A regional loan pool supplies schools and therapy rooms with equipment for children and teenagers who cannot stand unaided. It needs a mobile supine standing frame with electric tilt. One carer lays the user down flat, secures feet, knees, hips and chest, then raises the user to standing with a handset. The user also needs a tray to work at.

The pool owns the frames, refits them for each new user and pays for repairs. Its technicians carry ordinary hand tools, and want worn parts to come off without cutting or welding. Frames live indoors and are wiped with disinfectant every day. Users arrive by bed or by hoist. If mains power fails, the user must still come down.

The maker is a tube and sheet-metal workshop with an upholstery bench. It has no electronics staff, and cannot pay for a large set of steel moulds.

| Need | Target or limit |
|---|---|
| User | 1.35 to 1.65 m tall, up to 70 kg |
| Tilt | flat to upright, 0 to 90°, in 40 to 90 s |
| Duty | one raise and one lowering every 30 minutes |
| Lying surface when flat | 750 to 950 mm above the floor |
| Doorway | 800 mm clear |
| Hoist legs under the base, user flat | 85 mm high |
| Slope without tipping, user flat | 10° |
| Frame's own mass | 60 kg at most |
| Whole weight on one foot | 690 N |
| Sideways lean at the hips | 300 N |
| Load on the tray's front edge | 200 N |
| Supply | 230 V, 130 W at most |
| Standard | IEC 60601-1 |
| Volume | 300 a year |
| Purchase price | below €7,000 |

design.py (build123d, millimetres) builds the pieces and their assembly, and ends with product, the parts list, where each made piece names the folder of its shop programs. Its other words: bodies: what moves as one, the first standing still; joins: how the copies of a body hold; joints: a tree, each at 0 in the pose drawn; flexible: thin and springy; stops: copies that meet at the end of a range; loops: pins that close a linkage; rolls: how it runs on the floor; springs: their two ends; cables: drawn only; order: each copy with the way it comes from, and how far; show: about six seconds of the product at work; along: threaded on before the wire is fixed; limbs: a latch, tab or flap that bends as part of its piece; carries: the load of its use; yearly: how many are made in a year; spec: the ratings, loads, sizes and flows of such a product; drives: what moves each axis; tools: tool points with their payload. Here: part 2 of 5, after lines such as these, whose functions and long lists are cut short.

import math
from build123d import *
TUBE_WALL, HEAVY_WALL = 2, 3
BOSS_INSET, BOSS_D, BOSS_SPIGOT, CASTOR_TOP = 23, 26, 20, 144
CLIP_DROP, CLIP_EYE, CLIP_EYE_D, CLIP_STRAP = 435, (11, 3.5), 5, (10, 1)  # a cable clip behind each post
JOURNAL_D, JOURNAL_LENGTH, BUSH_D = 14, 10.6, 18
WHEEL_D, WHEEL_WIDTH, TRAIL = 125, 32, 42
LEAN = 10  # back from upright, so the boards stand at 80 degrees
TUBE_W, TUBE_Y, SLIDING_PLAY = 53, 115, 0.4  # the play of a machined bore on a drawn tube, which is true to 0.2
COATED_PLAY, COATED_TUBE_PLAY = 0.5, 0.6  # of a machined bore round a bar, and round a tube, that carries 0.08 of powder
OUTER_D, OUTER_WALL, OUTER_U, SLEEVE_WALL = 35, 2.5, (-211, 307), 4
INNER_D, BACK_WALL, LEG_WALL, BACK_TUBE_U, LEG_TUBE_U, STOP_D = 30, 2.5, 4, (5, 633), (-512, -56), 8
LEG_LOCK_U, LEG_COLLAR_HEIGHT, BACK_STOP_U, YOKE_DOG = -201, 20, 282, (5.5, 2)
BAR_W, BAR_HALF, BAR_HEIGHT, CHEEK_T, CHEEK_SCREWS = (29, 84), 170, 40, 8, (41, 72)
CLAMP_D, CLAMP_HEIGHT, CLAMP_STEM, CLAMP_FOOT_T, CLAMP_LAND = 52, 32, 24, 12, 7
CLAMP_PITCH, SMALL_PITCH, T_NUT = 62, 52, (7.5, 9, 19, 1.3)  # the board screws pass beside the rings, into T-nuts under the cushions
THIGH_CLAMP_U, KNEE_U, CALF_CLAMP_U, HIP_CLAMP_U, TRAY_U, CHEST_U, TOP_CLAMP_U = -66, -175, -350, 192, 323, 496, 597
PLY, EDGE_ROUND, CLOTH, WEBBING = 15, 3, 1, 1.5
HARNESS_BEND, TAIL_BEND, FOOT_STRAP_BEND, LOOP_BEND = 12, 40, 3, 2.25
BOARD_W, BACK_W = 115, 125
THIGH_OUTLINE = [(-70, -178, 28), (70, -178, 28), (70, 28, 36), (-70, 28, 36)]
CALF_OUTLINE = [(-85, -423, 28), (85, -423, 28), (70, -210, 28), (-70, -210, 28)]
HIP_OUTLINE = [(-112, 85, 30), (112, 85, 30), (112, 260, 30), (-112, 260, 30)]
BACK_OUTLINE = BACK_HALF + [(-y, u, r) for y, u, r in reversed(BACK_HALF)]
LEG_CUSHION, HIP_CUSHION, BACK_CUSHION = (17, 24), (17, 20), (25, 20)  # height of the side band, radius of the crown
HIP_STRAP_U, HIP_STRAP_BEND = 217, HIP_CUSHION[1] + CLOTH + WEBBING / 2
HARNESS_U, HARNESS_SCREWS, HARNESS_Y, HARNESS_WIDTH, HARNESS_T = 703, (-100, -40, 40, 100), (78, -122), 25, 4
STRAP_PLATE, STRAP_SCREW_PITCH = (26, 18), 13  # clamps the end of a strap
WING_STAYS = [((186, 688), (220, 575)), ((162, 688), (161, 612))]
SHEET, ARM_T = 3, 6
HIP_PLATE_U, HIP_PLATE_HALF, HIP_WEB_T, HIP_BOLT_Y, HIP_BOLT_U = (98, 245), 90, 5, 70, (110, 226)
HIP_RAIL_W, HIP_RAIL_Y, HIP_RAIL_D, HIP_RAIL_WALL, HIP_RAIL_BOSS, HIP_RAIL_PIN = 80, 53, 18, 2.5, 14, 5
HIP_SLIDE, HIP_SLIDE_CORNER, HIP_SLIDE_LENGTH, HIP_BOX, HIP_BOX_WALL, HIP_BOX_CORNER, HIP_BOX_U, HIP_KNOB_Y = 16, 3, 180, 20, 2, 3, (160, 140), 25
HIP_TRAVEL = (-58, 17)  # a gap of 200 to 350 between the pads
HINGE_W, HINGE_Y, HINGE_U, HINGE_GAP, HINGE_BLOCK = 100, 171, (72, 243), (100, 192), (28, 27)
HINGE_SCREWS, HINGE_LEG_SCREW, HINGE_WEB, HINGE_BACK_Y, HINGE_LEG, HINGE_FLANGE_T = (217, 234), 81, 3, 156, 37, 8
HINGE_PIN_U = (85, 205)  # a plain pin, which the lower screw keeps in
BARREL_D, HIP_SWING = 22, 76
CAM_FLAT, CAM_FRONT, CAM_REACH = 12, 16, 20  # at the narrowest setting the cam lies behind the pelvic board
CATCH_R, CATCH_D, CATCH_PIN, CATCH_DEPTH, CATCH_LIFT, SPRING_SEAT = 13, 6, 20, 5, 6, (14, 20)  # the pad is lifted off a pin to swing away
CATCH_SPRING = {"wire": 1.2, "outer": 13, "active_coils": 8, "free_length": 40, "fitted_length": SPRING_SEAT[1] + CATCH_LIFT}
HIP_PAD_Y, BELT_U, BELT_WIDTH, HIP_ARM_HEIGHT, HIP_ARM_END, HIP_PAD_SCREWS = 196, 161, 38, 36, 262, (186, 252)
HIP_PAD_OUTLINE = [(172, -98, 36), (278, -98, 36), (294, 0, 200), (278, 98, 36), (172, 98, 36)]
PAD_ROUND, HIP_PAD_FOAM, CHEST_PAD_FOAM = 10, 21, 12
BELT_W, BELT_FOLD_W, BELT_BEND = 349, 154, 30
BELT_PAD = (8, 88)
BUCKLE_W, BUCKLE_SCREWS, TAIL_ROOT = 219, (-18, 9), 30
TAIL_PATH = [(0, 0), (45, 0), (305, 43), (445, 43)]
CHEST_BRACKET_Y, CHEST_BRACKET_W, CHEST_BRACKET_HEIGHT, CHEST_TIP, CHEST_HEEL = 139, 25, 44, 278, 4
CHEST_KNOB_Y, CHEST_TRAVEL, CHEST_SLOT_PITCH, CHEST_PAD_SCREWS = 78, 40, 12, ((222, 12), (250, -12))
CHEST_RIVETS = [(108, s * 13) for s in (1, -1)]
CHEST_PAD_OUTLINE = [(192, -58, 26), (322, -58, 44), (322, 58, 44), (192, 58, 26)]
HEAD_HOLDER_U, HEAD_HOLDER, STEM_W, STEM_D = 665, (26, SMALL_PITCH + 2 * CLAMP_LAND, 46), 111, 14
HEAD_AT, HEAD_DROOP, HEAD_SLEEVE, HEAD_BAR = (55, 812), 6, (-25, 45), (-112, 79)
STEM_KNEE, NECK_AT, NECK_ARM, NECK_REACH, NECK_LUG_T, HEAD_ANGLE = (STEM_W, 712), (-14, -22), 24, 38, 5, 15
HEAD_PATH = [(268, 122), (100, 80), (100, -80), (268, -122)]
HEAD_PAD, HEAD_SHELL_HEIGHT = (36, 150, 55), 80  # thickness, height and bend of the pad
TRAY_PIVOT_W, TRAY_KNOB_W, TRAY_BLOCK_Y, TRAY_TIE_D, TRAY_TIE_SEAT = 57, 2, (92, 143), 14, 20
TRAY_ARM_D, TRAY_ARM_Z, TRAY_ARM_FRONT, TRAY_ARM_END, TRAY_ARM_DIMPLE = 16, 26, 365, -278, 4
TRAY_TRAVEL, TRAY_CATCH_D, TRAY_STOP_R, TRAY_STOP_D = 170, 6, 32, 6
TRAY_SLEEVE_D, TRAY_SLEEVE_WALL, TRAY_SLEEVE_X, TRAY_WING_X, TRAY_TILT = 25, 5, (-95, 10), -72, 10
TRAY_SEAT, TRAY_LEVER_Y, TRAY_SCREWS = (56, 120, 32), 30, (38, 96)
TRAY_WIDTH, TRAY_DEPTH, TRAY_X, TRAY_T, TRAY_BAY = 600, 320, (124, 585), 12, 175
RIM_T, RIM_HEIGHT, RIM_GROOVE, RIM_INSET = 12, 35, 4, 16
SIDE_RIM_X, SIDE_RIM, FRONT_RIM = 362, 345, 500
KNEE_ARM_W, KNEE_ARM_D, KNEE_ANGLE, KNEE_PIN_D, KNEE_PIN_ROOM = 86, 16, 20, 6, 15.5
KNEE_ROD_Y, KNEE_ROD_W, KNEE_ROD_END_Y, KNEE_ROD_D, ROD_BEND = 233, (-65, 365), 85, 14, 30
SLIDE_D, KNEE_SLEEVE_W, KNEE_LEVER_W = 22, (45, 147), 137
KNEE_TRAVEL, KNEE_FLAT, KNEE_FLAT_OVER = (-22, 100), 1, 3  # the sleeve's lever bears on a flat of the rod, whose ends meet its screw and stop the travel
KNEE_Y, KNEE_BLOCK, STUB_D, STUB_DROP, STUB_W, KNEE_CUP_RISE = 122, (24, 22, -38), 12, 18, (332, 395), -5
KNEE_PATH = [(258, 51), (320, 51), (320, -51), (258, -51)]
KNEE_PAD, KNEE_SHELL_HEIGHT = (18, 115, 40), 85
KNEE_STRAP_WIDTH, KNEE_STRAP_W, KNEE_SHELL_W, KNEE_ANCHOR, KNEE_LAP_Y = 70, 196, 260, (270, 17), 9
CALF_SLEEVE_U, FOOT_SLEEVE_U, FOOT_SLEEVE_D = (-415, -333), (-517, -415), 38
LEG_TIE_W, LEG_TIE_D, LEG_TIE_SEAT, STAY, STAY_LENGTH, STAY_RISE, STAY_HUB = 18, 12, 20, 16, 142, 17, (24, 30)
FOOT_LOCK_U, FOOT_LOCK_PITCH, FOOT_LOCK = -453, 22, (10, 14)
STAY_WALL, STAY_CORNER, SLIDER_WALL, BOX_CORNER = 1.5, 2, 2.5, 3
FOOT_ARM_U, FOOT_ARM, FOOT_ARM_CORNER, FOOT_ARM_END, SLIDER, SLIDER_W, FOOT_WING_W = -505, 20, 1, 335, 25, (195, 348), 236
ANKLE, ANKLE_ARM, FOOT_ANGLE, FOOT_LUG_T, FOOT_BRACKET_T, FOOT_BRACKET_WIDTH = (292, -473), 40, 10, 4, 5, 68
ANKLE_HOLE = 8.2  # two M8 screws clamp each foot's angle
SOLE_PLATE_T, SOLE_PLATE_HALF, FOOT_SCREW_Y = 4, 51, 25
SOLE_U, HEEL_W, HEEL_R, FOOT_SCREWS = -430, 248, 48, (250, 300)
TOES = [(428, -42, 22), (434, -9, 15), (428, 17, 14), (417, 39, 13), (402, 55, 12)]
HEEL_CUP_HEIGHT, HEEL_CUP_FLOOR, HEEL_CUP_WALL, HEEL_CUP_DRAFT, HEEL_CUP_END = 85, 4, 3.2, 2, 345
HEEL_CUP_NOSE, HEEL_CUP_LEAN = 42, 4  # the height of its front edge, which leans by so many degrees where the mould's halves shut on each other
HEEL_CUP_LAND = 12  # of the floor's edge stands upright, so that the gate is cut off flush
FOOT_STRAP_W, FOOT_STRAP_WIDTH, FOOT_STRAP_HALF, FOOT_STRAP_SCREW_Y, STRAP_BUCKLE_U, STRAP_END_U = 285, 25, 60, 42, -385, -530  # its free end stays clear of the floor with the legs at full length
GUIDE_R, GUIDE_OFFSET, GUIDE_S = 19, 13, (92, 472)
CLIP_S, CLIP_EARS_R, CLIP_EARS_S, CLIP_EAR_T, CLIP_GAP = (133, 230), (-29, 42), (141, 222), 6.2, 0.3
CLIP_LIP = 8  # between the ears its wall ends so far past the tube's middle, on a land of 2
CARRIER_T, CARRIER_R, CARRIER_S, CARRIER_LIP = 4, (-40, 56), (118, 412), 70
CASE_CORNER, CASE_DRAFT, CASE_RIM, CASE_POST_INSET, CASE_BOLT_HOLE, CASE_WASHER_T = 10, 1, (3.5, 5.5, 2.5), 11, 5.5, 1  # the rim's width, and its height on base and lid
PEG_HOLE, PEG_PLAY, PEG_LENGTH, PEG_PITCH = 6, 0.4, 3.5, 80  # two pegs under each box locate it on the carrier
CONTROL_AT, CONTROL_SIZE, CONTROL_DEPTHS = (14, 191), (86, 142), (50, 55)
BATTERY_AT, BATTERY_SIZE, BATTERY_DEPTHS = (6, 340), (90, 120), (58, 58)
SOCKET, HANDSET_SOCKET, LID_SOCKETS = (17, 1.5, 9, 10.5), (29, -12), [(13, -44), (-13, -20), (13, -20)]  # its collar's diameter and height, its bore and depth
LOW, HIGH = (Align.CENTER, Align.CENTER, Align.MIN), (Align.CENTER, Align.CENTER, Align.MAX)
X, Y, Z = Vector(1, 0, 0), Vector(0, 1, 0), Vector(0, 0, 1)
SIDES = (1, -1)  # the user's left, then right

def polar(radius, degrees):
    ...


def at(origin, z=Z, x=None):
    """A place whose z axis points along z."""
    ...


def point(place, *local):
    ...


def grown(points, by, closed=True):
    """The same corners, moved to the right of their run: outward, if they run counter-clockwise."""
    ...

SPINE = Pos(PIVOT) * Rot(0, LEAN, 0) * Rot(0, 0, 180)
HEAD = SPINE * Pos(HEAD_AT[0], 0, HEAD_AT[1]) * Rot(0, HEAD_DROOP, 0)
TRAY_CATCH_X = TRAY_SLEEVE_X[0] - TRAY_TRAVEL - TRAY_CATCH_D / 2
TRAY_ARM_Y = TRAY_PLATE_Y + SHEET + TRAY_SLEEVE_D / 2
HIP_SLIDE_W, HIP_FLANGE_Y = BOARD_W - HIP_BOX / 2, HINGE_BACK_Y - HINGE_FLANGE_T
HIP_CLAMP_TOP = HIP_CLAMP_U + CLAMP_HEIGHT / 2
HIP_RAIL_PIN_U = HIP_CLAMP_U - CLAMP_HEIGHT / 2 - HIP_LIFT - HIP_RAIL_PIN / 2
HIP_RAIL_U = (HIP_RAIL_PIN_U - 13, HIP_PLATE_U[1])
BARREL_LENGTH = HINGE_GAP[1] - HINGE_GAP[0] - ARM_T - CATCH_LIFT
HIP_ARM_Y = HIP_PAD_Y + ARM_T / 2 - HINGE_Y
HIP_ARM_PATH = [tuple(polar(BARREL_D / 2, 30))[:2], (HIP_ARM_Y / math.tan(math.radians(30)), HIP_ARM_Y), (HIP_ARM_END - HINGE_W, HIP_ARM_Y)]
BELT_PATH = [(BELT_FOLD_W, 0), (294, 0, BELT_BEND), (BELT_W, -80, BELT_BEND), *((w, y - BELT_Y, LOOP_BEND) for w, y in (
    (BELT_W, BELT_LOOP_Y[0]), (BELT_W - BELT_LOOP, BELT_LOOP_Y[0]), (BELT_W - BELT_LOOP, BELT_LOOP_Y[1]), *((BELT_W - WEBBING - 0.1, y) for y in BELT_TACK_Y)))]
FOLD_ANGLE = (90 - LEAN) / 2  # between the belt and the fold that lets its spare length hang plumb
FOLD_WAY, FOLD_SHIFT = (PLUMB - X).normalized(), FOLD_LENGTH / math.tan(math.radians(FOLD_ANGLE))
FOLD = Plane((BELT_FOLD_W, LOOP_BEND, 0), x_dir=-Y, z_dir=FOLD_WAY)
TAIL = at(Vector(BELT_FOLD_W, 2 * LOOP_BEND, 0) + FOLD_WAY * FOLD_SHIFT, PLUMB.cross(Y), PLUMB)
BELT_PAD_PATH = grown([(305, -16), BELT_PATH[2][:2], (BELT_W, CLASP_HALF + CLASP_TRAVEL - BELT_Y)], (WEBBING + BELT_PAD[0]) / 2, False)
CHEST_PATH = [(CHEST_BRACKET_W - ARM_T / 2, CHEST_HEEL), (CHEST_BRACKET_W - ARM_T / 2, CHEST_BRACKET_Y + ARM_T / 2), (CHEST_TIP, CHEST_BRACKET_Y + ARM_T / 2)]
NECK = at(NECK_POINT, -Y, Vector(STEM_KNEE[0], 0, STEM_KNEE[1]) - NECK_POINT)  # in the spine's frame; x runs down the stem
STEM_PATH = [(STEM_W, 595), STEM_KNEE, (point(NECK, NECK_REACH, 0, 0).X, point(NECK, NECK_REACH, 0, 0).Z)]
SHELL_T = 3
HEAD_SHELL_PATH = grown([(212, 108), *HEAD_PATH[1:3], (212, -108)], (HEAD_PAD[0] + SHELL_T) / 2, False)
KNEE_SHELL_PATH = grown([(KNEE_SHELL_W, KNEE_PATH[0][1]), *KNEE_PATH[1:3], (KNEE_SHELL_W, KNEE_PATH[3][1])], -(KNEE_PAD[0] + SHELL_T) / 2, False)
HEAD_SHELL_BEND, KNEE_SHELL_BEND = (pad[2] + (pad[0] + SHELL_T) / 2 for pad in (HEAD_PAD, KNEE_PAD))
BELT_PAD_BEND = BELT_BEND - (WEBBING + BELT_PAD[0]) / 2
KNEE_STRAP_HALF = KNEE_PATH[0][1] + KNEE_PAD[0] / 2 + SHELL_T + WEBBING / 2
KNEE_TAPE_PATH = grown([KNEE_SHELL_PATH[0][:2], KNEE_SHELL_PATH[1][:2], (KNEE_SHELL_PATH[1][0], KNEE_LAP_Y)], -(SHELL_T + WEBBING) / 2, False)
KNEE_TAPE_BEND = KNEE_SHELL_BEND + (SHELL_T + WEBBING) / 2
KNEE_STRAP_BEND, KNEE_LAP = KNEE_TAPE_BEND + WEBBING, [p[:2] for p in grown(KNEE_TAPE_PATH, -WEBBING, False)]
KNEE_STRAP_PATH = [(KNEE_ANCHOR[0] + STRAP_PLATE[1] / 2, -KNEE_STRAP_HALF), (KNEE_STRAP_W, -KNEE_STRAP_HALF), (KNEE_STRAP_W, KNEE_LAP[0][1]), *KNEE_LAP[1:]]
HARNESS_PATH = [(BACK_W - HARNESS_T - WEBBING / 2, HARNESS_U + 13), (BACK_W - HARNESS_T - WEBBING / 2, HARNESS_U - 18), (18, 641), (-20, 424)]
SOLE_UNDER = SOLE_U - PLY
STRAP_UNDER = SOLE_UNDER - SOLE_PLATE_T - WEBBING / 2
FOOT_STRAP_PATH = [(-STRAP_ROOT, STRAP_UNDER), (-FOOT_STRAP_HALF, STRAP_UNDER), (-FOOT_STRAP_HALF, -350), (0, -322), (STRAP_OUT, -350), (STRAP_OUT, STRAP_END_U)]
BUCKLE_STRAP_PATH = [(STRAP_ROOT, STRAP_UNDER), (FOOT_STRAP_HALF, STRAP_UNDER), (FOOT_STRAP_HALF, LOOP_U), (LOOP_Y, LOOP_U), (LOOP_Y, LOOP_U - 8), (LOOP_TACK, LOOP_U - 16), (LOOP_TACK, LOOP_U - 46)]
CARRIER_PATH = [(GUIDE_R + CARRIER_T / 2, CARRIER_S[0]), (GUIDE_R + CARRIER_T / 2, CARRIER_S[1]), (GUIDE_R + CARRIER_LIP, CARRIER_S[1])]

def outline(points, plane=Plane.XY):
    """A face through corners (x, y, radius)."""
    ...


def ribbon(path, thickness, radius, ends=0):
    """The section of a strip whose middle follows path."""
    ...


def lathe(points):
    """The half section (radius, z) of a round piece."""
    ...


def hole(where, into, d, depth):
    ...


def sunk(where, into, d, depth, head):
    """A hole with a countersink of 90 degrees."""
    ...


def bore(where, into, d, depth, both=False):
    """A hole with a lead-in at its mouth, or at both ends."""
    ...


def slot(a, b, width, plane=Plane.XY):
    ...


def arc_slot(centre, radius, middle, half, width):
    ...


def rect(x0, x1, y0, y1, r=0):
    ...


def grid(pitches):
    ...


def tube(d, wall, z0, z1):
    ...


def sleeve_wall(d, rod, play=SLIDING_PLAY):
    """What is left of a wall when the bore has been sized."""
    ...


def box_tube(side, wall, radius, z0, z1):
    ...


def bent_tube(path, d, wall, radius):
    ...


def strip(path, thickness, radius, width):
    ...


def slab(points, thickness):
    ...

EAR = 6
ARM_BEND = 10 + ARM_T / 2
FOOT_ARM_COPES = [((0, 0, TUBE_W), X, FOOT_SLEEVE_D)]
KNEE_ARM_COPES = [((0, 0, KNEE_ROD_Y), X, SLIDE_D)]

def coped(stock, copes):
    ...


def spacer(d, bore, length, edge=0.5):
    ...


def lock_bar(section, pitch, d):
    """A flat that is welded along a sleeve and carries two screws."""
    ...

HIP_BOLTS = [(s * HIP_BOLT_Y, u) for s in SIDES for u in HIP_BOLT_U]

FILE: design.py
def crowned(points, z0, z1, radius):
    """A pad from z0 to z1 whose upper edge is rounded."""
    with BuildPart() as pad:
        extrude(outline(points, Plane.XY.offset(z0)), amount=z1 - z0)
        fillet(pad.edges().group_by(Axis.Z)[-1], radius)
    return pad.part


def foam(points, band, crown, z0=0):
    return crowned(grown(points, -CLOTH), z0, band + crown, crown)


def face_cloth(points, band, crown):
    """The top panel of a boxed cover, from its seam upward."""
    with BuildPart() as cloth:
        add(crowned(points, band - 2, band + crown + CLOTH, crown + CLOTH))
        add(foam(points, band, crown, band - 4), mode=Mode.SUBTRACT)
        split(bisect_by=Plane.XY.offset(band - 1))
    return cloth.part


def side_band(points, band, crown):
    """The boxing strip of a cover."""
    with BuildPart() as cloth:
        with BuildSketch():
            add(outline(points))
            add(outline(grown(points, -CLOTH)), mode=Mode.SUBTRACT)
        extrude(amount=band - 1)
    return cloth.part


def make_thigh_foam():
    return foam(THIGH_OUTLINE, *LEG_CUSHION)


def make_thigh_face():
    return face_cloth(THIGH_OUTLINE, *LEG_CUSHION)


def make_thigh_band():
    return side_band(THIGH_OUTLINE, *LEG_CUSHION)


def make_calf_foam():
    return foam(CALF_OUTLINE, *LEG_CUSHION)


def make_calf_face():
    return face_cloth(CALF_OUTLINE, *LEG_CUSHION)


def make_calf_band():
    return side_band(CALF_OUTLINE, *LEG_CUSHION)


def make_pelvic_foam():
    return foam(HIP_OUTLINE, *HIP_CUSHION)


def make_pelvic_face():
    return face_cloth(HIP_OUTLINE, *HIP_CUSHION)


def make_pelvic_band():
    return side_band(HIP_OUTLINE, *HIP_CUSHION)


def hip_strap_path():
    y, w = HIP_OUTLINE[1][0] + WEBBING / 2, sum(HIP_CUSHION) + CLOTH + WEBBING / 2
    return [(y, EDGE_ROUND - PLY), (y, w), (-y, w), (-y, EDGE_ROUND - PLY)]


def make_pelvic_strap():
    """It lies across the top of the cushion."""
    return strip(hip_strap_path(), WEBBING, HIP_STRAP_BEND, HARNESS_WIDTH)


def make_back_foam():
    return foam(BACK_OUTLINE, *BACK_CUSHION)


def make_back_face():
    return face_cloth(BACK_OUTLINE, *BACK_CUSHION)


def make_back_band():
    return side_band(BACK_OUTLINE, *BACK_CUSHION)


def pad_core(points, screws):
    """The plywood inside a side pad."""
    with BuildPart() as core:
        add(crowned(grown(points, -CLOTH), 0, PLY, PAD_ROUND))
        for x, y in screws:
            hole((x, y, PLY), -Z, 2.8, 13)
    return core.part


def pad_cover(points, screws, thickness):
    """The outer cloth of a side pad: over the core and down the foam to the seam."""
    seam = PAD_ROUND + 1 - thickness
    with BuildPart() as cloth:
        add(crowned(points, seam, PLY + CLOTH, PAD_ROUND + CLOTH))
        add(crowned(grown(points, -CLOTH), seam - 1, PLY, PAD_ROUND), mode=Mode.SUBTRACT)
        for x, y in screws:
            hole((x, y, PLY + CLOTH), -Z, 5, CLOTH)
    return cloth.part


HIP_PAD_HOLES = [(w, 0) for w in HIP_PAD_SCREWS]
CHEST_PAD_HOLES = [(w, s * u) for w, u in CHEST_PAD_SCREWS for s in SIDES]


def make_pelvic_pad_core():
    return pad_core(HIP_PAD_OUTLINE, HIP_PAD_HOLES)


def make_pelvic_pad_cover():
    return pad_cover(HIP_PAD_OUTLINE, HIP_PAD_HOLES, HIP_PAD_FOAM)


def make_pelvic_pad_foam():
    return foam(HIP_PAD_OUTLINE, HIP_PAD_FOAM - PAD_ROUND, PAD_ROUND)


def make_pelvic_pad_face():
    return face_cloth(HIP_PAD_OUTLINE, HIP_PAD_FOAM - PAD_ROUND, PAD_ROUND)


def make_chest_pad_core():
    return pad_core(CHEST_PAD_OUTLINE, CHEST_PAD_HOLES)


def make_chest_pad_cover():
    return pad_cover(CHEST_PAD_OUTLINE, CHEST_PAD_HOLES, CHEST_PAD_FOAM)


def make_chest_pad_foam():
    return foam(CHEST_PAD_OUTLINE, CHEST_PAD_FOAM - PAD_ROUND, PAD_ROUND)


def make_chest_pad_face():
    return face_cloth(CHEST_PAD_OUTLINE, CHEST_PAD_FOAM - PAD_ROUND, PAD_ROUND)


def cup(path, thickness, height, bend):
    """A curved pad of skinned foam."""
    with BuildPart() as pad:
        extrude(ribbon(path, thickness, bend, thickness / 2 - 1), amount=height / 2, both=True)
        fillet(pad.edges().group_by(Axis.Z)[0] + pad.edges().group_by(Axis.Z)[-1], thickness / 2 - 2)
    return pad.part


def stay(length):
    """A slotted flat on the back board."""
    with BuildPart() as flat:
        extrude(outline(rect(-9, length + 9, -11, 11, 4)), amount=SHEET)
        extrude(slot((16, 0), (length - 16, 0), 8), amount=SHEET, mode=Mode.SUBTRACT)
        for x in (0, length):
            sunk((x, 0, SHEET), -Z, 4.2, SHEET, 8)
    return flat.part


def make_wing_stay():
    return stay(math.dist(*WING_STAYS[0]))


def make_shoulder_stay():
    return stay(math.dist(*WING_STAYS[1]))


STRAP_SCREWS = [s * STRAP_SCREW_PITCH / 2 for s in SIDES]


def make_strap_plate():
    with BuildPart() as plate:
        add(slab(rect(-STRAP_PLATE[0] / 2, STRAP_PLATE[0] / 2, -STRAP_PLATE[1] / 2, STRAP_PLATE[1] / 2, 3), SHEET))
        for x in STRAP_SCREWS:
            hole((x, 0, 0), Z, 4.5, SHEET)
    return plate.part


def make_harness_plate():
    with BuildPart() as plate:
        extrude(outline(rect(-138, 138, -13, 13, 6)), amount=HARNESS_T)
        for y in HARNESS_SCREWS:
            hole((y, 0, 0), Z, 6.6, HARNESS_T)
        for y in HARNESS_Y:
            for x in STRAP_SCREWS:
                hole((y + x, 0, 0), Z, 4, HARNESS_T)
    return plate.part


def make_harness_strap():
    with BuildPart() as strap:
        add(strip(HARNESS_PATH, WEBBING, HARNESS_BEND, HARNESS_WIDTH))
        for z in STRAP_SCREWS:
            hole((BACK_W - HARNESS_T, HARNESS_U, z), -X, 4.2, WEBBING)
    return strap.part


# ---- Pelvic supports
def make_pelvic_plate():
    with BuildPart() as plate:
        extrude(outline(rect(-HIP_PLATE_HALF, HIP_PLATE_HALF, *HIP_PLATE_U, 10)), amount=SHEET)
        extrude(outline(rect(-40, 40, 180, 232, 10)), amount=SHEET, mode=Mode.SUBTRACT)
        for y, u in HIP_BOLTS:
            hole((y, u, SHEET), -Z, 6.6, SHEET)
    return plate.part


def make_pelvic_web():
    return slab(rect(HIP_RAIL_W + HIP_RAIL_D / 2, BOARD_W, HIP_CLAMP_TOP, HIP_PLATE_U[1]), HIP_WEB_T)


def make_pelvic_rail():
    with BuildPart() as rail:
        add(tube(HIP_RAIL_D, HIP_RAIL_WALL, *HIP_RAIL_U))
        hole((0, HIP_RAIL_D / 2, HIP_RAIL_PIN_U), -Y, HIP_RAIL_PIN, HIP_RAIL_D)
    return rail.part


def make_pelvic_guide():
    half = HIP_FLANGE_Y + HIP_TRAVEL[0]
    with BuildPart() as guide:
        add(box_tube(HIP_BOX, sleeve_wall(HIP_BOX, HIP_SLIDE, COATED_TUBE_PLAY), HIP_BOX_CORNER, -half, half))
        hole((-HIP_BOX / 2, 0, HIP_KNOB_Y), X, 6.5, HIP_BOX / 2)
    return guide.part


def make_pelvic_slide():
    return box_tube(HIP_SLIDE, TUBE_WALL, HIP_SLIDE_CORNER, HIP_FLANGE_Y - HIP_SLIDE_LENGTH, HIP_FLANGE_Y)


def make_hinge_flange():
    """It takes the torque of the catch from the fork's lower leg: 300 N on the pad are 40 Nm, and 140 MPa here."""
    with BuildPart() as flange:
        extrude(outline(rect(*HINGE_U, -HINGE_BLOCK[0] / 2, HINGE_BLOCK[0] / 2, 4)), amount=HINGE_FLANGE_T)
        for u in (HINGE_LEG_SCREW, *HINGE_SCREWS):
            hole((u, 0, HINGE_FLANGE_T), -Z, 6, HINGE_FLANGE_T)
    return flange.part


def make_hinge_fork():
    """Drawn with x up the spine, y across the fork and z outward. Both legs are screwed to the flange, so the web only stops the swing."""
    wide, thick = HINGE_BLOCK
    inner = HINGE_BACK_Y - HINGE_Y
    with BuildPart() as fork:
        extrude(outline(rect(*HINGE_U, -wide / 2, wide / 2, 4), Plane.XY.offset(inner)), amount=HINGE_LEG)
        extrude(outline(rect(HINGE_GAP[0], HINGE_U[1], -wide, wide), Plane.XY.offset(inner + thick)), amount=thick, mode=Mode.SUBTRACT)
        extrude(outline(rect(*HINGE_GAP, -wide, wide), Plane.XY.offset(inner + HINGE_WEB)), amount=thick, mode=Mode.SUBTRACT)
        bore((HINGE_U[0], 0, 0), X, 8.2, HINGE_GAP[0] - HINGE_U[0])
        hole((HINGE_GAP[1], 0, 0), X, 8.2, HINGE_PIN_U[1] - HINGE_GAP[1])
        hole((HINGE_U[0], 0, CATCH_R), X, CATCH_D, HINGE_GAP[0] - HINGE_U[0])
        for u in HINGE_SCREWS:
            sunk((u, 0, inner + thick), -Z, 6.5, thick, 13.5)
        sunk((HINGE_LEG_SCREW, 0, inner + HINGE_LEG), -Z, 6.5, HINGE_LEG, 13.5)
    return fork.part


def make_hinge_barrel():
    with BuildPart() as barrel:
        add(spacer(BARREL_D, 8.2, BARREL_LENGTH))
        hole((0, 0, BARREL_LENGTH), -Z, *SPRING_SEAT)
    return barrel.part


def make_catch_spring():
    return tube(CATCH_SPRING["outer"], CATCH_SPRING["wire"], 0, CATCH_SPRING["fitted_length"])


def make_swing_cam():
    """Closed, its hole sits on the catch pin. Lifted, it rides on the pin, and at each end of the swing a flat lies against the fork's web."""
    web = HINGE_Y - HINGE_BACK_Y - HINGE_WEB
    heel = [polar(web, -90 - k * HIP_SWING / 4) for k in range(5)]
    toe = heel[-1] + polar(CAM_FLAT, 180 - HIP_SWING)
    with BuildPart() as cam:
        extrude(outline([(CAM_FLAT, -web), (CAM_FRONT, -6, 4), (CAM_FRONT, CAM_REACH, 14), (-7, CAM_REACH, 4), *((p.X, p.Y) for p in (toe, *reversed(heel)))]), amount=ARM_T / 2, both=True)
        hole((0, 0, ARM_T / 2), -Z, 8.2, ARM_T)
        hole((0, CATCH_R, ARM_T / 2), -Z, CATCH_D + 0.2, ARM_T)
    return cam.part


def make_pelvic_arm():
    with BuildPart() as arm:
        add(strip(HIP_ARM_PATH, ARM_T, ARM_BEND, HIP_ARM_HEIGHT))
        for w in HIP_PAD_SCREWS:
            hole((w - HINGE_W, HIP_ARM_Y + ARM_T / 2, 0), -Y, 4.5, ARM_T)
        for s in SIDES:
            hole((BUCKLE_W + BUCKLE_SCREWS[0] - HINGE_W, HIP_ARM_Y + ARM_T / 2, s * BUCKLE_SCREWS[1]), -Y, 5, ARM_T)
    return arm.part


def make_pelvic_belt():
    """One length: from its sewn loop on the clasp through the cam buckle on the arm, unpierced. Its spare 450 folds over and hangs down, and can be paid out."""
    half, beyond = BELT_WIDTH / 2 / math.sin(math.radians(FOLD_ANGLE)), Plane(FOLD.origin, z_dir=FOLD.y_dir)
    with BuildPart() as belt:
        add(strip([(BELT_FOLD_W - BELT_WIDTH, 0), *BELT_PATH[1:]], WEBBING, BELT_BEND, BELT_WIDTH))
        add(strip([(-BELT_WIDTH, 0), *TAIL_PATH[1:]], WEBBING, TAIL_BEND, BELT_WIDTH).moved(TAIL))
        with Locations(beyond.location):
            Box(6 * BELT_WIDTH, 6 * BELT_WIDTH, 2 * BELT_WIDTH, align=LOW, mode=Mode.SUBTRACT)
        section = lathe(rect(LOOP_BEND - WEBBING / 2, LOOP_BEND + WEBBING / 2, -half, half)).face()
        loft([section.moved(FOLD.location * Pos(0, 0, k * FOLD_SHIFT / 8) * Rot(0, 0, k * 180 / 8)) for k in range(9)])
    return belt.part


def make_right_pelvic_belt():
    with BuildPart() as belt:
        add(make_pelvic_belt())
        mirror(about=Plane.XY, mode=Mode.REPLACE)
    return belt.part


def make_belt_pad():
    return strip(BELT_PAD_PATH, BELT_PAD[0], BELT_PAD_BEND, BELT_PAD[1])


# ---- Chest supports
def make_chest_bracket():
    half, side, rear = CHEST_BRACKET_HEIGHT / 2, Plane.XZ.offset(-CHEST_BRACKET_Y - ARM_T), Plane.YZ.offset(CHEST_BRACKET_W - ARM_T)
    with BuildPart() as bracket:
        add(strip(CHEST_PATH, ARM_T, ARM_BEND, CHEST_BRACKET_HEIGHT))
        fillet(bracket.edges().filter_by(Axis.Y).group_by(Axis.X)[-1], half - 2)
        fillet(bracket.edges().filter_by(Axis.X).group_by(Axis.Y)[0], 6)
        for u, width in ((0, 6.2), (CHEST_SLOT_PITCH, 4.3), (-CHEST_SLOT_PITCH, 4.3)):
            extrude(slot((CHEST_KNOB_Y - CHEST_TRAVEL, u), (CHEST_KNOB_Y, u), width, rear), amount=ARM_T, mode=Mode.SUBTRACT)
            extrude(slot((200, u), (258, u), 4.5, side), amount=ARM_T, mode=Mode.SUBTRACT)
        for w, u in CHEST_RIVETS:
            hole((w, CHEST_BRACKET_Y, u), Y, 3.1, ARM_T)
    return bracket.part


# ---- Headrest
def make_head_holder():
    thick, wide, high = HEAD_HOLDER
    front = BACK_W - STEM_W
    with BuildPart() as holder:
        extrude(outline([(front - thick - 2, -14, 8), (front - 12, -14, 6.5), (front - 12, -wide / 2, 2), (front, -wide / 2, 2), (front, wide / 2, 2), (front - 12, wide / 2, 2), (front - 12, 14, 6.5), (front - thick - 2, 14, 8)]), amount=high / 2, both=True)
        bore((0, 0, high / 2), -Z, STEM_D + COATED_PLAY, high)
        hole((front - thick - 2, 0, 0), X, 6, thick + 2 - front)
        for s in SIDES:
            hole((front, s * SMALL_PITCH / 2, 0), -X, 6.6, CLAMP_FOOT_T)
    return holder.part


def make_head_stem():
    return bent_tube(STEM_PATH, STEM_D, 0, ROD_BEND)


def slide_sleeve(d, rod, z0, z1, screw):
    with BuildPart() as sleeve:
        add(tube(d, sleeve_wall(d, rod, COATED_PLAY), z0, z1))
        hole((d / 2, 0, screw), -X, 6.5, d / 2)
    return sleeve.part


def make_head_lug():
    with BuildPart() as lug:
        with BuildSketch():
            add(outline([(-9, -8, 7), (NECK_ARM + 5, -16, 5), (NECK_REACH, -STEM_D / 2), (NECK_REACH, STEM_D / 2), (NECK_ARM + 5, 16, 5), (-9, 8, 7)]))
            add(arc_slot((0, 0), NECK_ARM, 0, HEAD_ANGLE, 6.2), mode=Mode.SUBTRACT)
            Circle(3.1, mode=Mode.SUBTRACT)
        extrude(amount=NECK_LUG_T / 2, both=True)
    return lug.part


def make_head_tab():
    pivot, lock = (point(HEAD.inverse() * SPINE * NECK, x, 0, 0) for x in (0, NECK_ARM))
    top = 0.2 - SLIDE_D / 2
    with BuildPart() as tab:
        extrude(outline([(pivot.X - 10, top), (pivot.X - 10, pivot.Z - 8, 6), (lock.X - 6, lock.Z - 8, 8), (lock.X + 8, lock.Z - 8, 8), (lock.X + 8, top)]), amount=ARM_T)
        for p in (pivot, lock):
            hole((p.X, p.Z, 0), Z, 6, ARM_T)
    return tab.part


def make_head_sleeve():
    return slide_sleeve(SLIDE_D, STEM_D, *HEAD_SLEEVE, 0)


def make_head_bar():
    return tube(STEM_D, 0, *HEAD_BAR)


def make_head_shell():
    return strip(HEAD_SHELL_PATH, SHELL_T, HEAD_SHELL_BEND, HEAD_SHELL_HEIGHT)


def make_head_pad():
    return cup(HEAD_PATH, *HEAD_PAD)


# ---- Tray
def make_tray_plate():
    """The thumb screw goes through one of three holes, so the angle is held in shear."""
    with BuildPart() as plate:
        with BuildSketch():
            add(outline([(-68, TRAY_ARM_Z + 3, 2), (-68, -24, 10), (-32, -54, 8), (12, -6, 10), (12, TRAY_ARM_Z + 3, 2)]))
            add(arc_slot((0, 0), TRAY_STOP_R, 180 + LEAN, TRAY_TILT, TRAY_STOP_D + 0.2), mode=Mode.SUBTRACT)
            with Locations([polar(TRAY_PIVOT_W - TRAY_KNOB_W, 180 + LEAN + k * TRAY_TILT) for k in (-1, 0, 1)]):
                Circle(3.2, mode=Mode.SUBTRACT)
            Circle(4.15, mode=Mode.SUBTRACT)
        extrude(amount=SHEET / 2, both=True)
    return plate.part


def make_tray_sleeve():
    return slide_sleeve(TRAY_SLEEVE_D, TRAY_ARM_D, *TRAY_SLEEVE_X, TRAY_WING_X)


def tray_arm_path(side):
    return [(TRAY_ARM_END, side * TRAY_ARM_Y), (TRAY_ARM_FRONT, side * TRAY_ARM_Y), (TRAY_ARM_FRONT, side * 2)]

def tray_arm(side):
    with BuildPart() as arm:
        add(bent_tube(tray_arm_path(side), TRAY_ARM_D, 0, ROD_BEND))
        hole((TRAY_ARM_FRONT, side * TRAY_LEVER_Y, -TRAY_ARM_D / 2), Z, 6.2, TRAY_ARM_DIMPLE)  # the lever's tip seats here, so the tray can't tip
        hole((TRAY_CATCH_X, side * TRAY_ARM_Y, -TRAY_ARM_D / 2), Z, TRAY_CATCH_D + 1, 12)
    return arm.part


def make_left_tray_arm():
    return tray_arm(1)


def make_right_tray_arm():
    return tray_arm(-1)


def make_tray_seat():
    wide, long, high = TRAY_SEAT
    with BuildPart() as seat:
        extrude(outline([(-wide / 2, high / 2), (-wide / 2, high / 2 - 10, 2), (-13, high / 2 - 10, 4), (-13, -high / 2, 5), (13, -high / 2, 5), (13, high / 2 - 10, 4), (wide / 2, high / 2 - 10, 2), (wide / 2, high / 2)]), amount=long / 2, both=True)
        hole((0, 0, long / 2), -Z, TRAY_ARM_D + COATED_PLAY, long)
        for s in SIDES:
            hole((0, -high / 2, s * TRAY_LEVER_Y), Y, 6, high / 2)
        for x, z in grid(TRAY_SCREWS):
            hole((x, high / 2, z), -Y, 5, 14)
    return seat.part


RIM_Y, RIM_X = TRAY_WIDTH / 2 - RIM_INSET, TRAY_X[1] - RIM_INSET - 6


def make_tray_board():
    (rear, front), half = TRAY_X, TRAY_WIDTH / 2
    bay = front - TRAY_DEPTH
    with BuildPart() as tray:
        extrude(outline([(front, -half, 30), (front, half, 30), (rear, half, 30), (rear, TRAY_BAY, 25), (bay, TRAY_BAY, 105), (bay, -TRAY_BAY, 105), (rear, -TRAY_BAY, 25), (rear, -half, 30)]), amount=TRAY_T)
        fillet(tray.edges().group_by(Axis.Z)[-1], EDGE_ROUND)
        grooves = [rect(SIDE_RIM_X - SIDE_RIM / 2 - 5, SIDE_RIM_X + SIDE_RIM / 2 + 5, s * RIM_Y - RIM_T / 2, s * RIM_Y + RIM_T / 2, 4.5) for s in SIDES]
        for groove in grooves + [rect(RIM_X - RIM_T / 2, RIM_X + RIM_T / 2, -FRONT_RIM / 2 - 5, FRONT_RIM / 2 + 5, 4.5)]:
            extrude(outline(groove, Plane.XY.offset(TRAY_T - RIM_GROOVE)), amount=RIM_GROOVE, mode=Mode.SUBTRACT)
        for x, y in grid(TRAY_SCREWS):
            sunk((TRAY_ARM_FRONT + x, y, TRAY_T), -Z, 5.5, TRAY_T, 11.2)
    return tray.part


def rim(length):
    half = length / 2
    return slab([(-half, -RIM_GROOVE), (half, -RIM_GROOVE), (half, RIM_HEIGHT - 9, 6), (half - 9, RIM_HEIGHT, 6), (9 - half, RIM_HEIGHT, 6), (-half, RIM_HEIGHT - 9, 6)], RIM_T)


def make_side_rim():
    return rim(SIDE_RIM)


def make_front_rim():
    return rim(FRONT_RIM)


# ---- Knee supports
KNEE_ROD_PATH = [(KNEE_ROD_W[0], KNEE_ROD_Y), (KNEE_ROD_W[1], KNEE_ROD_Y), (KNEE_ROD_W[1], KNEE_ROD_END_Y)]
KNEE_ARM_Y = (TUBE_Y - 20, KNEE_ROD_Y - EAR)
KNEE_FLAT_W, KNEE_FLAT_Y = (KNEE_LEVER_W - KNEE_TRAVEL[1] - KNEE_FLAT_OVER, KNEE_LEVER_W - KNEE_TRAVEL[0] + KNEE_FLAT_OVER), KNEE_ROD_Y + KNEE_ROD_D / 2 - KNEE_FLAT


def make_knee_arm():
    with BuildPart() as arm:
        add(coped(tube(KNEE_ARM_D, 0, *KNEE_ARM_Y), KNEE_ARM_COPES))
        hole((0, KNEE_ARM_D / 2, TUBE_Y), -Y, KNEE_PIN_D, KNEE_ARM_D)
    return arm.part


def make_knee_sleeve():
    return slide_sleeve(SLIDE_D, KNEE_ROD_D, *KNEE_SLEEVE_W, KNEE_LEVER_W)


def make_knee_rod():
    """Its flat keeps it from rolling in the sleeve."""
    with BuildPart() as rod:
        add(bent_tube(KNEE_ROD_PATH, KNEE_ROD_D, 0, ROD_BEND))
        extrude(outline(rect(*KNEE_FLAT_W, KNEE_FLAT_Y, KNEE_FLAT_Y + KNEE_ROD_D)), amount=KNEE_ROD_D / 2, both=True, mode=Mode.SUBTRACT)
    return rod.part


def make_knee_block():
    side, top, bottom = KNEE_BLOCK
    with BuildPart() as block:
        extrude(outline(rect(-side / 2, side / 2, bottom, top, 8)), amount=side / 2, both=True)
        bore((0, 0, side / 2), -Z, KNEE_ROD_D + 0.2, side, both=True)
        bore((-side / 2, -STUB_DROP, 0), X, STUB_D + COATED_PLAY, side)
        hole((0, top, 0), -Y, 6, top)
        hole((0, bottom, 0), Y, 6, -bottom - STUB_DROP)
    return block.part


def make_knee_stub():
    return tube(STUB_D, 0, *STUB_W)


KNEE_STRAP_HOLES = [s * KNEE_ANCHOR[1] + u for s in SIDES for u in STRAP_SCREWS]


def make_knee_shell():
    with BuildPart() as shell:
        add(strip(KNEE_SHELL_PATH, SHELL_T, KNEE_SHELL_BEND, KNEE_SHELL_HEIGHT))
        for u in KNEE_STRAP_HOLES:
            hole((KNEE_ANCHOR[0], WEBBING / 2 - KNEE_STRAP_HALF, u), Y, 4, SHELL_T)
    return shell.part


def make_knee_pad():
    return cup(KNEE_PATH, *KNEE_PAD)


def make_knee_strap():
    """Loop velour, fast under two plates on the cup's inner side. Its free end goes round the leg and is pressed onto 105 of hook tape on the outer side."""
    with BuildPart() as strap:
        add(strip(KNEE_STRAP_PATH, WEBBING, KNEE_STRAP_BEND, KNEE_STRAP_WIDTH))
        for u in KNEE_STRAP_HOLES:
            hole((KNEE_ANCHOR[0], -KNEE_STRAP_HALF - WEBBING / 2, u), Y, 4.2, WEBBING)
    return strap.part


# ---- Legs and feet
FOOT_LOCKS = [FOOT_LOCK_U + s * FOOT_LOCK_PITCH / 2 for s in SIDES]
LEG_TIE_HALF = TUBE_Y - 14 + LEG_TIE_SEAT


def make_calf_sleeve():
    with BuildPart() as sleeve:
        add(tube(OUTER_D, sleeve_wall(OUTER_D, INNER_D), *CALF_SLEEVE_U))
        hole((0, OUTER_D / 2, CALF_CLAMP_U), -Y, 9, OUTER_D / 2)
    return sleeve.part


def make_leg_tie():
    return tube(LEG_TIE_D, 0, -LEG_TIE_HALF, LEG_TIE_HALF)


def make_stay_hub():
    with BuildPart() as hub:
        add(spacer(STAY_HUB[0], LEG_TIE_D + 0.2, STAY_HUB[1]))
        hole((STAY_HUB[0] / 2, 0, STAY_HUB[1] / 2), -X, 6, STAY_HUB[0] / 2)
    return hub.part


def make_leg_stay():
    with BuildPart() as bar:
        add(box_tube(STAY, STAY_WALL, STAY_CORNER, -13, STAY_LENGTH - 13))
        hole((0, STAY / 2, 0), -Y, LEG_TIE_D + 0.2, STAY)
    return bar.part


def make_foot_sleeve():
    with BuildPart() as sleeve:
        add(tube(FOOT_SLEEVE_D, sleeve_wall(FOOT_SLEEVE_D, INNER_D), *FOOT_SLEEVE_U))
        for u in FOOT_LOCKS:
            hole((-FOOT_SLEEVE_D / 2, 0, u), X, 6.5, FOOT_SLEEVE_D / 2)
    return sleeve.part


def make_foot_lock():
    return lock_bar(FOOT_LOCK, FOOT_LOCK_PITCH, 6)


def make_foot_arm():
    """Solid, for the whole weight of 70 kg on the ball of one foot: 210 MPa with the foot fully forward."""
    with BuildPart() as bar:
        with BuildSketch(Plane.XY.offset(TUBE_W + EAR)):
            RectangleRounded(FOOT_ARM, FOOT_ARM, FOOT_ARM_CORNER)
        extrude(amount=FOOT_ARM_END - TUBE_W - EAR)
    return coped(bar.part, FOOT_ARM_COPES)


def make_foot_slider():
    with BuildPart() as slider:
        add(box_tube(SLIDER, sleeve_wall(SLIDER, FOOT_ARM), BOX_CORNER, *SLIDER_W))
        hole((SLIDER / 2, 0, FOOT_WING_W), -X, 6.5, SLIDER / 2)
    return slider.part


def make_foot_lug():
    base, top = FOOT_ARM_U - ANKLE[1] - 6, 15
    with BuildPart() as lug:
        with BuildSketch():
            add(outline([(-ANKLE_ARM - 12, base, 2), (14, base, 2), (14, top, 10), (-ANKLE_ARM - 12, top, 6)]))
            add(arc_slot((0, 0), ANKLE_ARM, 180, FOOT_ANGLE, ANKLE_HOLE), mode=Mode.SUBTRACT)
            Circle(ANKLE_HOLE / 2, mode=Mode.SUBTRACT)
        extrude(amount=FOOT_LUG_T / 2, both=True)
    return lug.part


FOOT_BRACKET_W = [sum(FOOT_SCREWS) / 2 - s * FOOT_BRACKET_WIDTH / 2 for s in SIDES]
FOOT_HOLES = [(w, s * FOOT_SCREW_Y) for w in FOOT_SCREWS for s in SIDES]


def make_foot_bracket():
    """The upright under the sole plate."""
    (rear, front), top = FOOT_BRACKET_W, SOLE_UNDER - SOLE_PLATE_T
    with BuildPart() as bracket:
        add(slab([(rear, ANKLE[1] - 9, 6), (front, ANKLE[1] - 9, 6), (front, top), (rear, top)], FOOT_BRACKET_T))
        for w in (ANKLE[0], ANKLE[0] - ANKLE_ARM):
            hole((w, ANKLE[1], 0), Z, ANKLE_HOLE, FOOT_BRACKET_T)
    return bracket.part


def make_sole_plate():
    """Carries the foot plate on both sides of the upright, and anchors the straps."""
    (rear, front), half = FOOT_BRACKET_W, SOLE_PLATE_HALF
    side = [(rear, FOOT_SCREW_Y + 9, 6), (FOOT_STRAP_W - STRAP_PLATE[0] / 2 - 2, half, 6), (front, half, 6)]
    with BuildPart() as plate:
        add(slab([(w, -y, r) for w, y, r in side] + side[::-1], SOLE_PLATE_T))
        for w, y in FOOT_HOLES:
            hole((w, y, 0), Z, 5, SOLE_PLATE_T)
        for x, y in grid((STRAP_SCREW_PITCH, 2 * FOOT_STRAP_SCREW_Y)):
            hole((FOOT_STRAP_W + x, y, 0), Z, 4, SOLE_PLATE_T)
    return plate.part


def make_foot_plate():
    heel = HEEL_W - HEEL_R - 2
    with BuildPart() as plate:
        with BuildSketch() as sole:
            add(outline([(heel, -45, 44), (330, -58, 200), (428, -64), (428, 0), (402, 66), (330, 62, 200), (heel, 45, 44)]))
            for w, y, r in TOES:
                with Locations((w, y)):
                    Circle(r + 1.5)
            fillet([v for v in sole.vertices() if v.X > 385 and not any(e.geom_type == GeomType.CIRCLE and e.radius > 100 for e in sole.edges() if v.to_tuple() in [p.to_tuple() for p in e.vertices()])], 4.5)
        extrude(amount=PLY / 2, both=True)
        for w, y in FOOT_HOLES:
            hole((w, y, PLY / 2), -Z, 5.5, PLY)
    return plate.part


def heel_body(inset, floor, end):
    """The heel cup as a solid; with an inset, the room inside it."""
    def section(z):
        r = HEEL_R - 2 - inset - HEEL_CUP_DRAFT * (1 - z / HEEL_CUP_HEIGHT)
        return outline([(HEEL_W - r, -r, r - 1), (end, -r), (end, r), (HEEL_W - r, r, r - 1)], Plane.XY.offset(z)).face()

    with BuildPart() as body:
        loft([section(floor), section(HEEL_CUP_HEIGHT)], ruled=True)
    return body.part


def heel_rake():
    """What lies above and before the cup's edge."""
    front = lambda z: (HEEL_CUP_END - 1 - z * math.tan(math.radians(HEEL_CUP_LEAN)), z)
    with BuildPart() as rake:
        extrude(outline([front(-20), (400, -20), (400, 140), (230, 140), (230, HEEL_CUP_HEIGHT + 1), (300, HEEL_CUP_HEIGHT - 8, 22), (312, 48, 12), (*front(HEEL_CUP_NOSE), 8)], Plane.XZ), amount=80, both=True)
    return rake.part


def make_heel_cup():
    with BuildPart() as heel:
        add(heel_body(0, 0, HEEL_CUP_END))
        add(heel_body(HEEL_CUP_WALL, HEEL_CUP_FLOOR, HEEL_CUP_END + 15), mode=Mode.SUBTRACT)
        add(heel_rake(), mode=Mode.SUBTRACT)
        extrude(outline(rect(HEEL_CUP_END - 5, HEEL_CUP_END - 1, -HEEL_CUP_LAND / 2, HEEL_CUP_LAND / 2)), amount=HEEL_CUP_FLOOR, taper=0.6)
        for w, y in FOOT_HOLES:
            sunk((w, y, HEEL_CUP_FLOOR), -Z, 5.5, HEEL_CUP_FLOOR, 11.2)
    return heel.part


def anchored_strap(path, bend, side):
    with BuildPart() as strap:
        add(strip(path, WEBBING, bend, FOOT_STRAP_WIDTH))
        for z in STRAP_SCREWS:
            hole((side * FOOT_STRAP_SCREW_Y, STRAP_UNDER + WEBBING / 2, z), -Y, 4.2, WEBBING)
    return strap.part


def make_foot_strap():
    """Fast on the inner side only: it runs over the instep and through the cam buckle, and its free end hangs down."""
    return anchored_strap(FOOT_STRAP_PATH, FOOT_STRAP_BEND, -1)


def make_buckle_strap():
    """Fast on the outer side; its loop goes round the buckle's bar and is bar-tacked below it."""
    return anchored_strap(BUCKLE_STRAP_PATH, LOOP_BEND, 1)


# ---- Mounting of control box and battery pack
def guide_outline(more, s):
    return slot((0, 0), (GUIDE_OFFSET, 0), 2 * (GUIDE_R + more), Plane.XY.offset(s))


def make_box_clip():
    with BuildPart() as clip:
        extrude(guide_outline(3.5, CLIP_S[0]), amount=CLIP_S[1] - CLIP_S[0])
        split(bisect_by=Plane.XZ.offset(-CLIP_LIP))
        for s in CLIP_EARS_S:
            extrude(outline(rect(CLIP_EARS_R[0] - 6, CLIP_EARS_R[1] + 6, s - 8, s + 8, 3), Plane.XZ.offset(CLIP_GAP - GUIDE_R)), amount=CLIP_EAR_T)
            extrude(outline([(CLIP_EARS_R[0] + 4.5, GUIDE_R - 1), (CLIP_EARS_R[0] + 4.5, 0), (-GUIDE_R, -8), (GUIDE_R + GUIDE_OFFSET, -8), (CLIP_EARS_R[1] - 4.5, 0), (CLIP_EARS_R[1] - 4.5, GUIDE_R - 1)], Plane.XY.offset(s - 8)), amount=16)
        extrude(guide_outline(0, CLIP_S[0]), amount=100, mode=Mode.SUBTRACT)
        extrude(outline(rect(-GUIDE_R, GUIDE_R + GUIDE_OFFSET, 0, 30), Plane.XY.offset(CLIP_S[0])), amount=100, mode=Mode.SUBTRACT)
        split(bisect_by=Plane.XZ.offset(CLIP_GAP - GUIDE_R))
        with BuildSketch(Plane.XZ):
            with Locations((3, sum(CLIP_S) / 2 + 5)):
                Ellipse(12, 27)
        extrude(amount=30, mode=Mode.SUBTRACT)
        for r in CLIP_EARS_R:
            for s in CLIP_EARS_S:
                hole((r, GUIDE_R, s), -Y, 4.4, 8)
    return clip.part


def posts(size):
    return grid([side - 2 * CASE_POST_INSET for side in size])


def make_box_carrier():
    """Drawn with x across the frame, y along the rod and z to the rear."""
    middle = sum(CARRIER_R) / 2
    threads = [(r, s, 4) for r in CLIP_EARS_R for s in CLIP_EARS_S] + [(r + x, s + y, 5) for (r, s), size in ((CONTROL_AT, CONTROL_SIZE), (BATTERY_AT, BATTERY_SIZE)) for x, y in posts(size)]
    with BuildPart() as carrier:
        add(strip(CARRIER_PATH, CARRIER_T, 1.5 * CARRIER_T, CARRIER_R[1] - CARRIER_R[0]))
        for r, s, d in threads:
            hole((GUIDE_R, s, r - middle), X, d, CARRIER_T)
        for r, s in (CONTROL_AT, BATTERY_AT):
            for side in SIDES:
                hole((GUIDE_R, s + side * PEG_PITCH / 2, r - middle), X, PEG_HOLE, CARRIER_T)
        extrude(outline(rect(CONTROL_AT[1] + HANDSET_SOCKET[1] - 12, CONTROL_AT[1] + HANDSET_SOCKET[1] + 12, CONTROL_AT[0] + HANDSET_SOCKET[0] - 11 - middle, 70, 6), Plane.YZ.offset(GUIDE_R)), amount=CARRIER_T, mode=Mode.SUBTRACT)
    return carrier.part


# ---- Bought parts
def shank(d, length):
    return [(0, -length), (d / 2 - 0.1 * d, -length), (d / 2, 0.1 * d - length)]


def turned(points, key=0, top=0):
    """A round part, with a hexagon socket of that key in its top."""
    with BuildPart() as part:
        revolve(lathe(points), Axis.Z)
        if key:
            with BuildSketch(Plane.XY.offset(top)):
                RegularPolygon(key / 2, 6, major_radius=False)
            extrude(amount=-0.6 * key, mode=Mode.SUBTRACT)
    return part.part


def cap_screw(d, length):
    head, key = {3: (5.5, 2.5), 4: (7, 3), 5: (8.5, 4), 6: (10, 5), 8: (13, 6), 10: (16, 8)}[d]
    return turned([*shank(d, length), (d / 2, 0), (head / 2, 0), (head / 2, 0.9 * d), (head / 2 - 0.1 * d, d), (0, d)], key, d)


def button_screw(d, length):
    head, key = {4: (7.6, 2.5), 5: (9.5, 3), 6: (10.5, 4), 8: (14, 5), 10: (17.5, 6)}[d]
    return turned([*shank(d, length), (d / 2, 0), (head / 2, 0), (head / 2, 0.08 * d), (0.42 * head, 0.3 * d), (0.22 * head, 0.55 * d), (0, 0.55 * d)], key, 0.55 * d)


def sunk_screw(d, length):
    return turned([*shank(d, length), (d / 2, -0.62 * d), (1.12 * d, 0), (0, 0)], {5: 3, 6: 4, 8: 5}[d], 0)


def set_screw(d, length):
    return turned([*shank(d, length), (d / 2, 0), (0, 0)], d / 2, 0)


def wood_screw(d, length):
    return turned([(0, -length), (0.15, -length), (d / 2, 1.2 * d - length), (d / 2, -d / 2), (d, 0), (0, 0)], d / 2, 0)


def tapping_screw(d, length):
    return turned([(0, -length), (0.1 * d, -length), (d / 2, 0.8 * d - length), (d / 2, 0), (0.95 * d, 0), (0.95 * d, 0.48 * d), (0.62 * d, 0.83 * d), (0, 0.83 * d)], d / 2, 0.83 * d)


def nut(d, height, collar=0, flats=None):
    flats = flats or {5: 8, 6: 10, 8: 13, 10: 16}[d]
    with BuildPart() as part:
        with BuildSketch():
            RegularPolygon(flats / 2, 6, major_radius=False)
        extrude(amount=height)
        if collar:
            Cylinder(0.45 * flats, height + collar, align=LOW)
        hole((0, 0, 0), Z, d, height + collar)
    return part.part


def hex_bolt(d, length):
    with BuildPart() as bolt:
        with BuildSketch():
            RegularPolygon({6: 5, 8: 6.5}[d], 6, major_radius=False)
        extrude(amount={6: 4, 8: 5.3}[d])
        add(turned([*shank(d, length), (d / 2, 0), (0, 0)]))
    return bolt.part


def ring(bore, d, thickness):
    return tube(d, (d - bore) / 2, 0, thickness)


def spring_pin(d, length):
    """Drawn as it sits in its hole."""
    return spacer(d, 0.6 * d, length, 0.1 * d)


def wing_screw(length):
    with BuildPart() as wing:
        add(turned([*shank(6, length), (3, 0), (6.5, 0), (7.5, 19, 1), (0, 19)]))
        extrude(outline([(-6, 6), (6, 6), (23, 12, 4), (23, 22, 4), (0, 17, 20), (-23, 22, 4), (-23, 12, 4)], Plane.XZ), amount=3, both=True)
    return wing.part


def clamp_lever(length):
    with BuildPart() as lever:
        add(turned([*shank(6, length), (3, 0), (5, 0), (5, 4), (7, 4), (7.5, 26, 3), (0, 26)]))
        extrude(outline([(0, 13), (48, 30, 3), (51, 38, 3), (0, 24)], Plane.XZ), amount=4.5, both=True)
    return lever.part


def star_knob(length):
    with BuildPart() as knob:
        with BuildSketch(Plane.XY.offset(10)) as star:
            Circle(16)
            with PolarLocations(18, 5):
                Circle(6.5, mode=Mode.SUBTRACT)
            fillet(star.vertices(), 2)
        extrude(amount=11)
        add(turned([*shank(6, length), (3, 0), (7, 0), (7, 12), (0, 12)]))
    return knob.part


def thumb_screw():
    return turned([*shank(6, 16), (3, 0), (8, 0), (8, 9), (13, 9), (13, 15, 2), (0, 16)])


def flat_knob(length):
    return turned([*shank(6, length), (3, 0), (12, 0, 0.5), (12, 5, 0.5), (0, 5)])


def dog_screw(length):
    """The shoulder behind its dog seats on the tube."""
    d, long = YOKE_DOG
    return turned([(0, -length), (d / 2, -length), (d / 2, long - length), (4, long - length), (4, 0), (0, 0)], 4, 0)


def shoulder_screw(d, length, thread, head):
    """The thread is (diameter, length), the head (diameter, height, key)."""
    return turned([*shank(thread[0], length + thread[1]), (thread[0] / 2, -length), (d / 2, -length), (d / 2, 0), (head[0] / 2, 0), (head[0] / 2, head[1], 0.8), (0, head[1])], head[2], head[1])


def t_nut():
    """Its four prongs are."""
    barrel, long, flange, thick = T_NUT
    return turned([(3, -long), (barrel / 2, -long), (barrel / 2, 0), (flange / 2, 0), (flange / 2, thick), (3, thick)])


def hook_tape():
    return strip(KNEE_TAPE_PATH, WEBBING, KNEE_TAPE_BEND, KNEE_STRAP_WIDTH)


def dowel(d, length):
    return turned([(0, 0), (0.4 * d, 0), (d / 2, 0.1 * d), (d / 2, length - 0.1 * d), (0.4 * d, length), (0, length)])


def stop_button():
    r = TRAY_CATCH_D / 2
    return turned([(0, -12), (r + 0.515, -12), (r + 0.515, -1), (r, -1), (r, 4, 1), (0, 4)])


def cable_clip():
    """A strap looped round the lead; its two ends lie on z = 0, under the screw."""
    width, t = CLIP_STRAP
    with BuildPart() as clip:
        with BuildSketch(Plane.XZ):
            add(outline(rect(-5, CLIP_EYE[0], 0, 2 * t)))
            with Locations(CLIP_EYE):
                Circle(CLIP_EYE_D / 2 + t)
                Circle(CLIP_EYE_D / 2, mode=Mode.SUBTRACT)
        extrude(amount=width / 2, both=True)
        hole((0, 0, 2 * t), -Z, 4.3, 2 * t)
    return clip.part


def end_clip():
    """It is drawn 0.2 into the webbing, which ends on x = 0."""
    half = BELT_WIDTH / 2
    with BuildPart() as clip:
        extrude(outline(rect(-13, 3, -3, 3, 2)), amount=half + 2, both=True)
        extrude(outline(rect(-14, 0, 0.1 - WEBBING / 2, WEBBING / 2 - 0.1)), amount=half + 0.5, both=True, mode=Mode.SUBTRACT)
    return clip.part


def pivot_bush():
    return turned([(JOURNAL_D / 2, -2), (11, -2), (11, 0), (BUSH_D / 2, 0), (BUSH_D / 2, CHEEK_T), (JOURNAL_D / 2, CHEEK_T)])


def tube_plug(d, wall=HEAVY_WALL):
    """Its three ribs are larger than the tube's bore."""
    bore = d / 2 - wall
    ribs = [p for z in (-2, -5, -8) for p in ((bore - 1, z), (bore + 0.3, z), (bore + 0.3, z - 0.8), (bore - 1, z - 2))]
    return turned([(0, 3), (d / 2, 2, 1), (d / 2, 0), (bore - 1, 0), *ribs, (bore - 3, -10), (bore - 3, 0), (0, 0)])


def rivet(d, grip):
    return turned([(0, 0.6 * d), (0.5 * d, 0.45 * d), (0.87 * d, 0), (d / 2, 0), (d / 2, -grip), (0.75 * d, -grip), (0.75 * d, -grip - 0.5 * d), (0, -grip - 0.5 * d)])


def castor_stem():
    return turned([(0, CASTOR_TOP - 30), (8, CASTOR_TOP - 30), (8, CASTOR_TOP - 7), (23, CASTOR_TOP - 7), (23, CASTOR_TOP, 3), (6, CASTOR_TOP), (6, CASTOR_TOP + 24), (0, CASTOR_TOP + 24)])


def castor_fork():
    axle, top = WHEEL_D / 2, CASTOR_TOP - 7.2
    with BuildPart() as fork:
        extrude(outline([(-24, top), (-24, 88, 30), (TRAIL + 1, axle - 22, 11), (TRAIL + 22, axle + 1, 11), (24, 108, 12), (24, top)], Plane.XZ), amount=24, both=True)
        extrude(outline([(-24, -24, 23.9), (80, -24), (80, 24), (-24, 24, 23.9)]), amount=CASTOR_TOP, mode=Mode.INTERSECT)
        extrude(outline([(10, top), (10, top - 22), (50, top - 9), (76, top - 9, 4), (100, top - 19, 2), (105, top - 12, 2), (78, top + 1, 20), (30, top + 1), (26, top)], Plane.XZ), amount=18, both=True)  # brake pedal
        hole((TRAIL, WHEEL_WIDTH / 2 + 1, axle), -Y, WHEEL_D + 5, WHEEL_WIDTH + 2)
        with Locations(at((TRAIL, 0, axle), Y)):
            Cylinder(4, WHEEL_WIDTH + 6)
        hole((0, 0, top), -Z, 16.2, 23)
    return fork.part


def castor_wheel():
    half = WHEEL_WIDTH / 2
    return turned([(4.05, -half - 0.7), (12, -half - 0.7), (30, -half + 1, 20), (44, -half + 4), (48, -half + 1), (48, half - 1), (44, half - 4), (30, half - 1, 20), (12, half + 0.7), (4.05, half + 0.7)])


def castor_tyre():
    half = WHEEL_WIDTH / 2
    return turned([(48, -half), (WHEEL_D / 2, -half, 9), (WHEEL_D / 2, half, 9), (48, half)])


def buckle(long, webbing, thick):
    """Its eye is tighter than the webbing, whose face lies on z = 0."""
    half = webbing / 2
    with BuildPart() as part:
        extrude(outline(rect(-long / 2, long / 2, -half - 5, half + 5, 4), Plane.XY.offset(-2 * WEBBING)), amount=thick + 2 * WEBBING)
        fillet(part.edges().group_by(Axis.Z)[-1], thick / 3)
        extrude(outline(rect(-half, half, 0.1 - WEBBING, -0.1), Plane.YZ), amount=long, both=True, mode=Mode.SUBTRACT)
        extrude(outline(rect(long / 2 - 9, long / 2 - 6, -half, half)), amount=thick, mode=Mode.SUBTRACT)
    return part.part
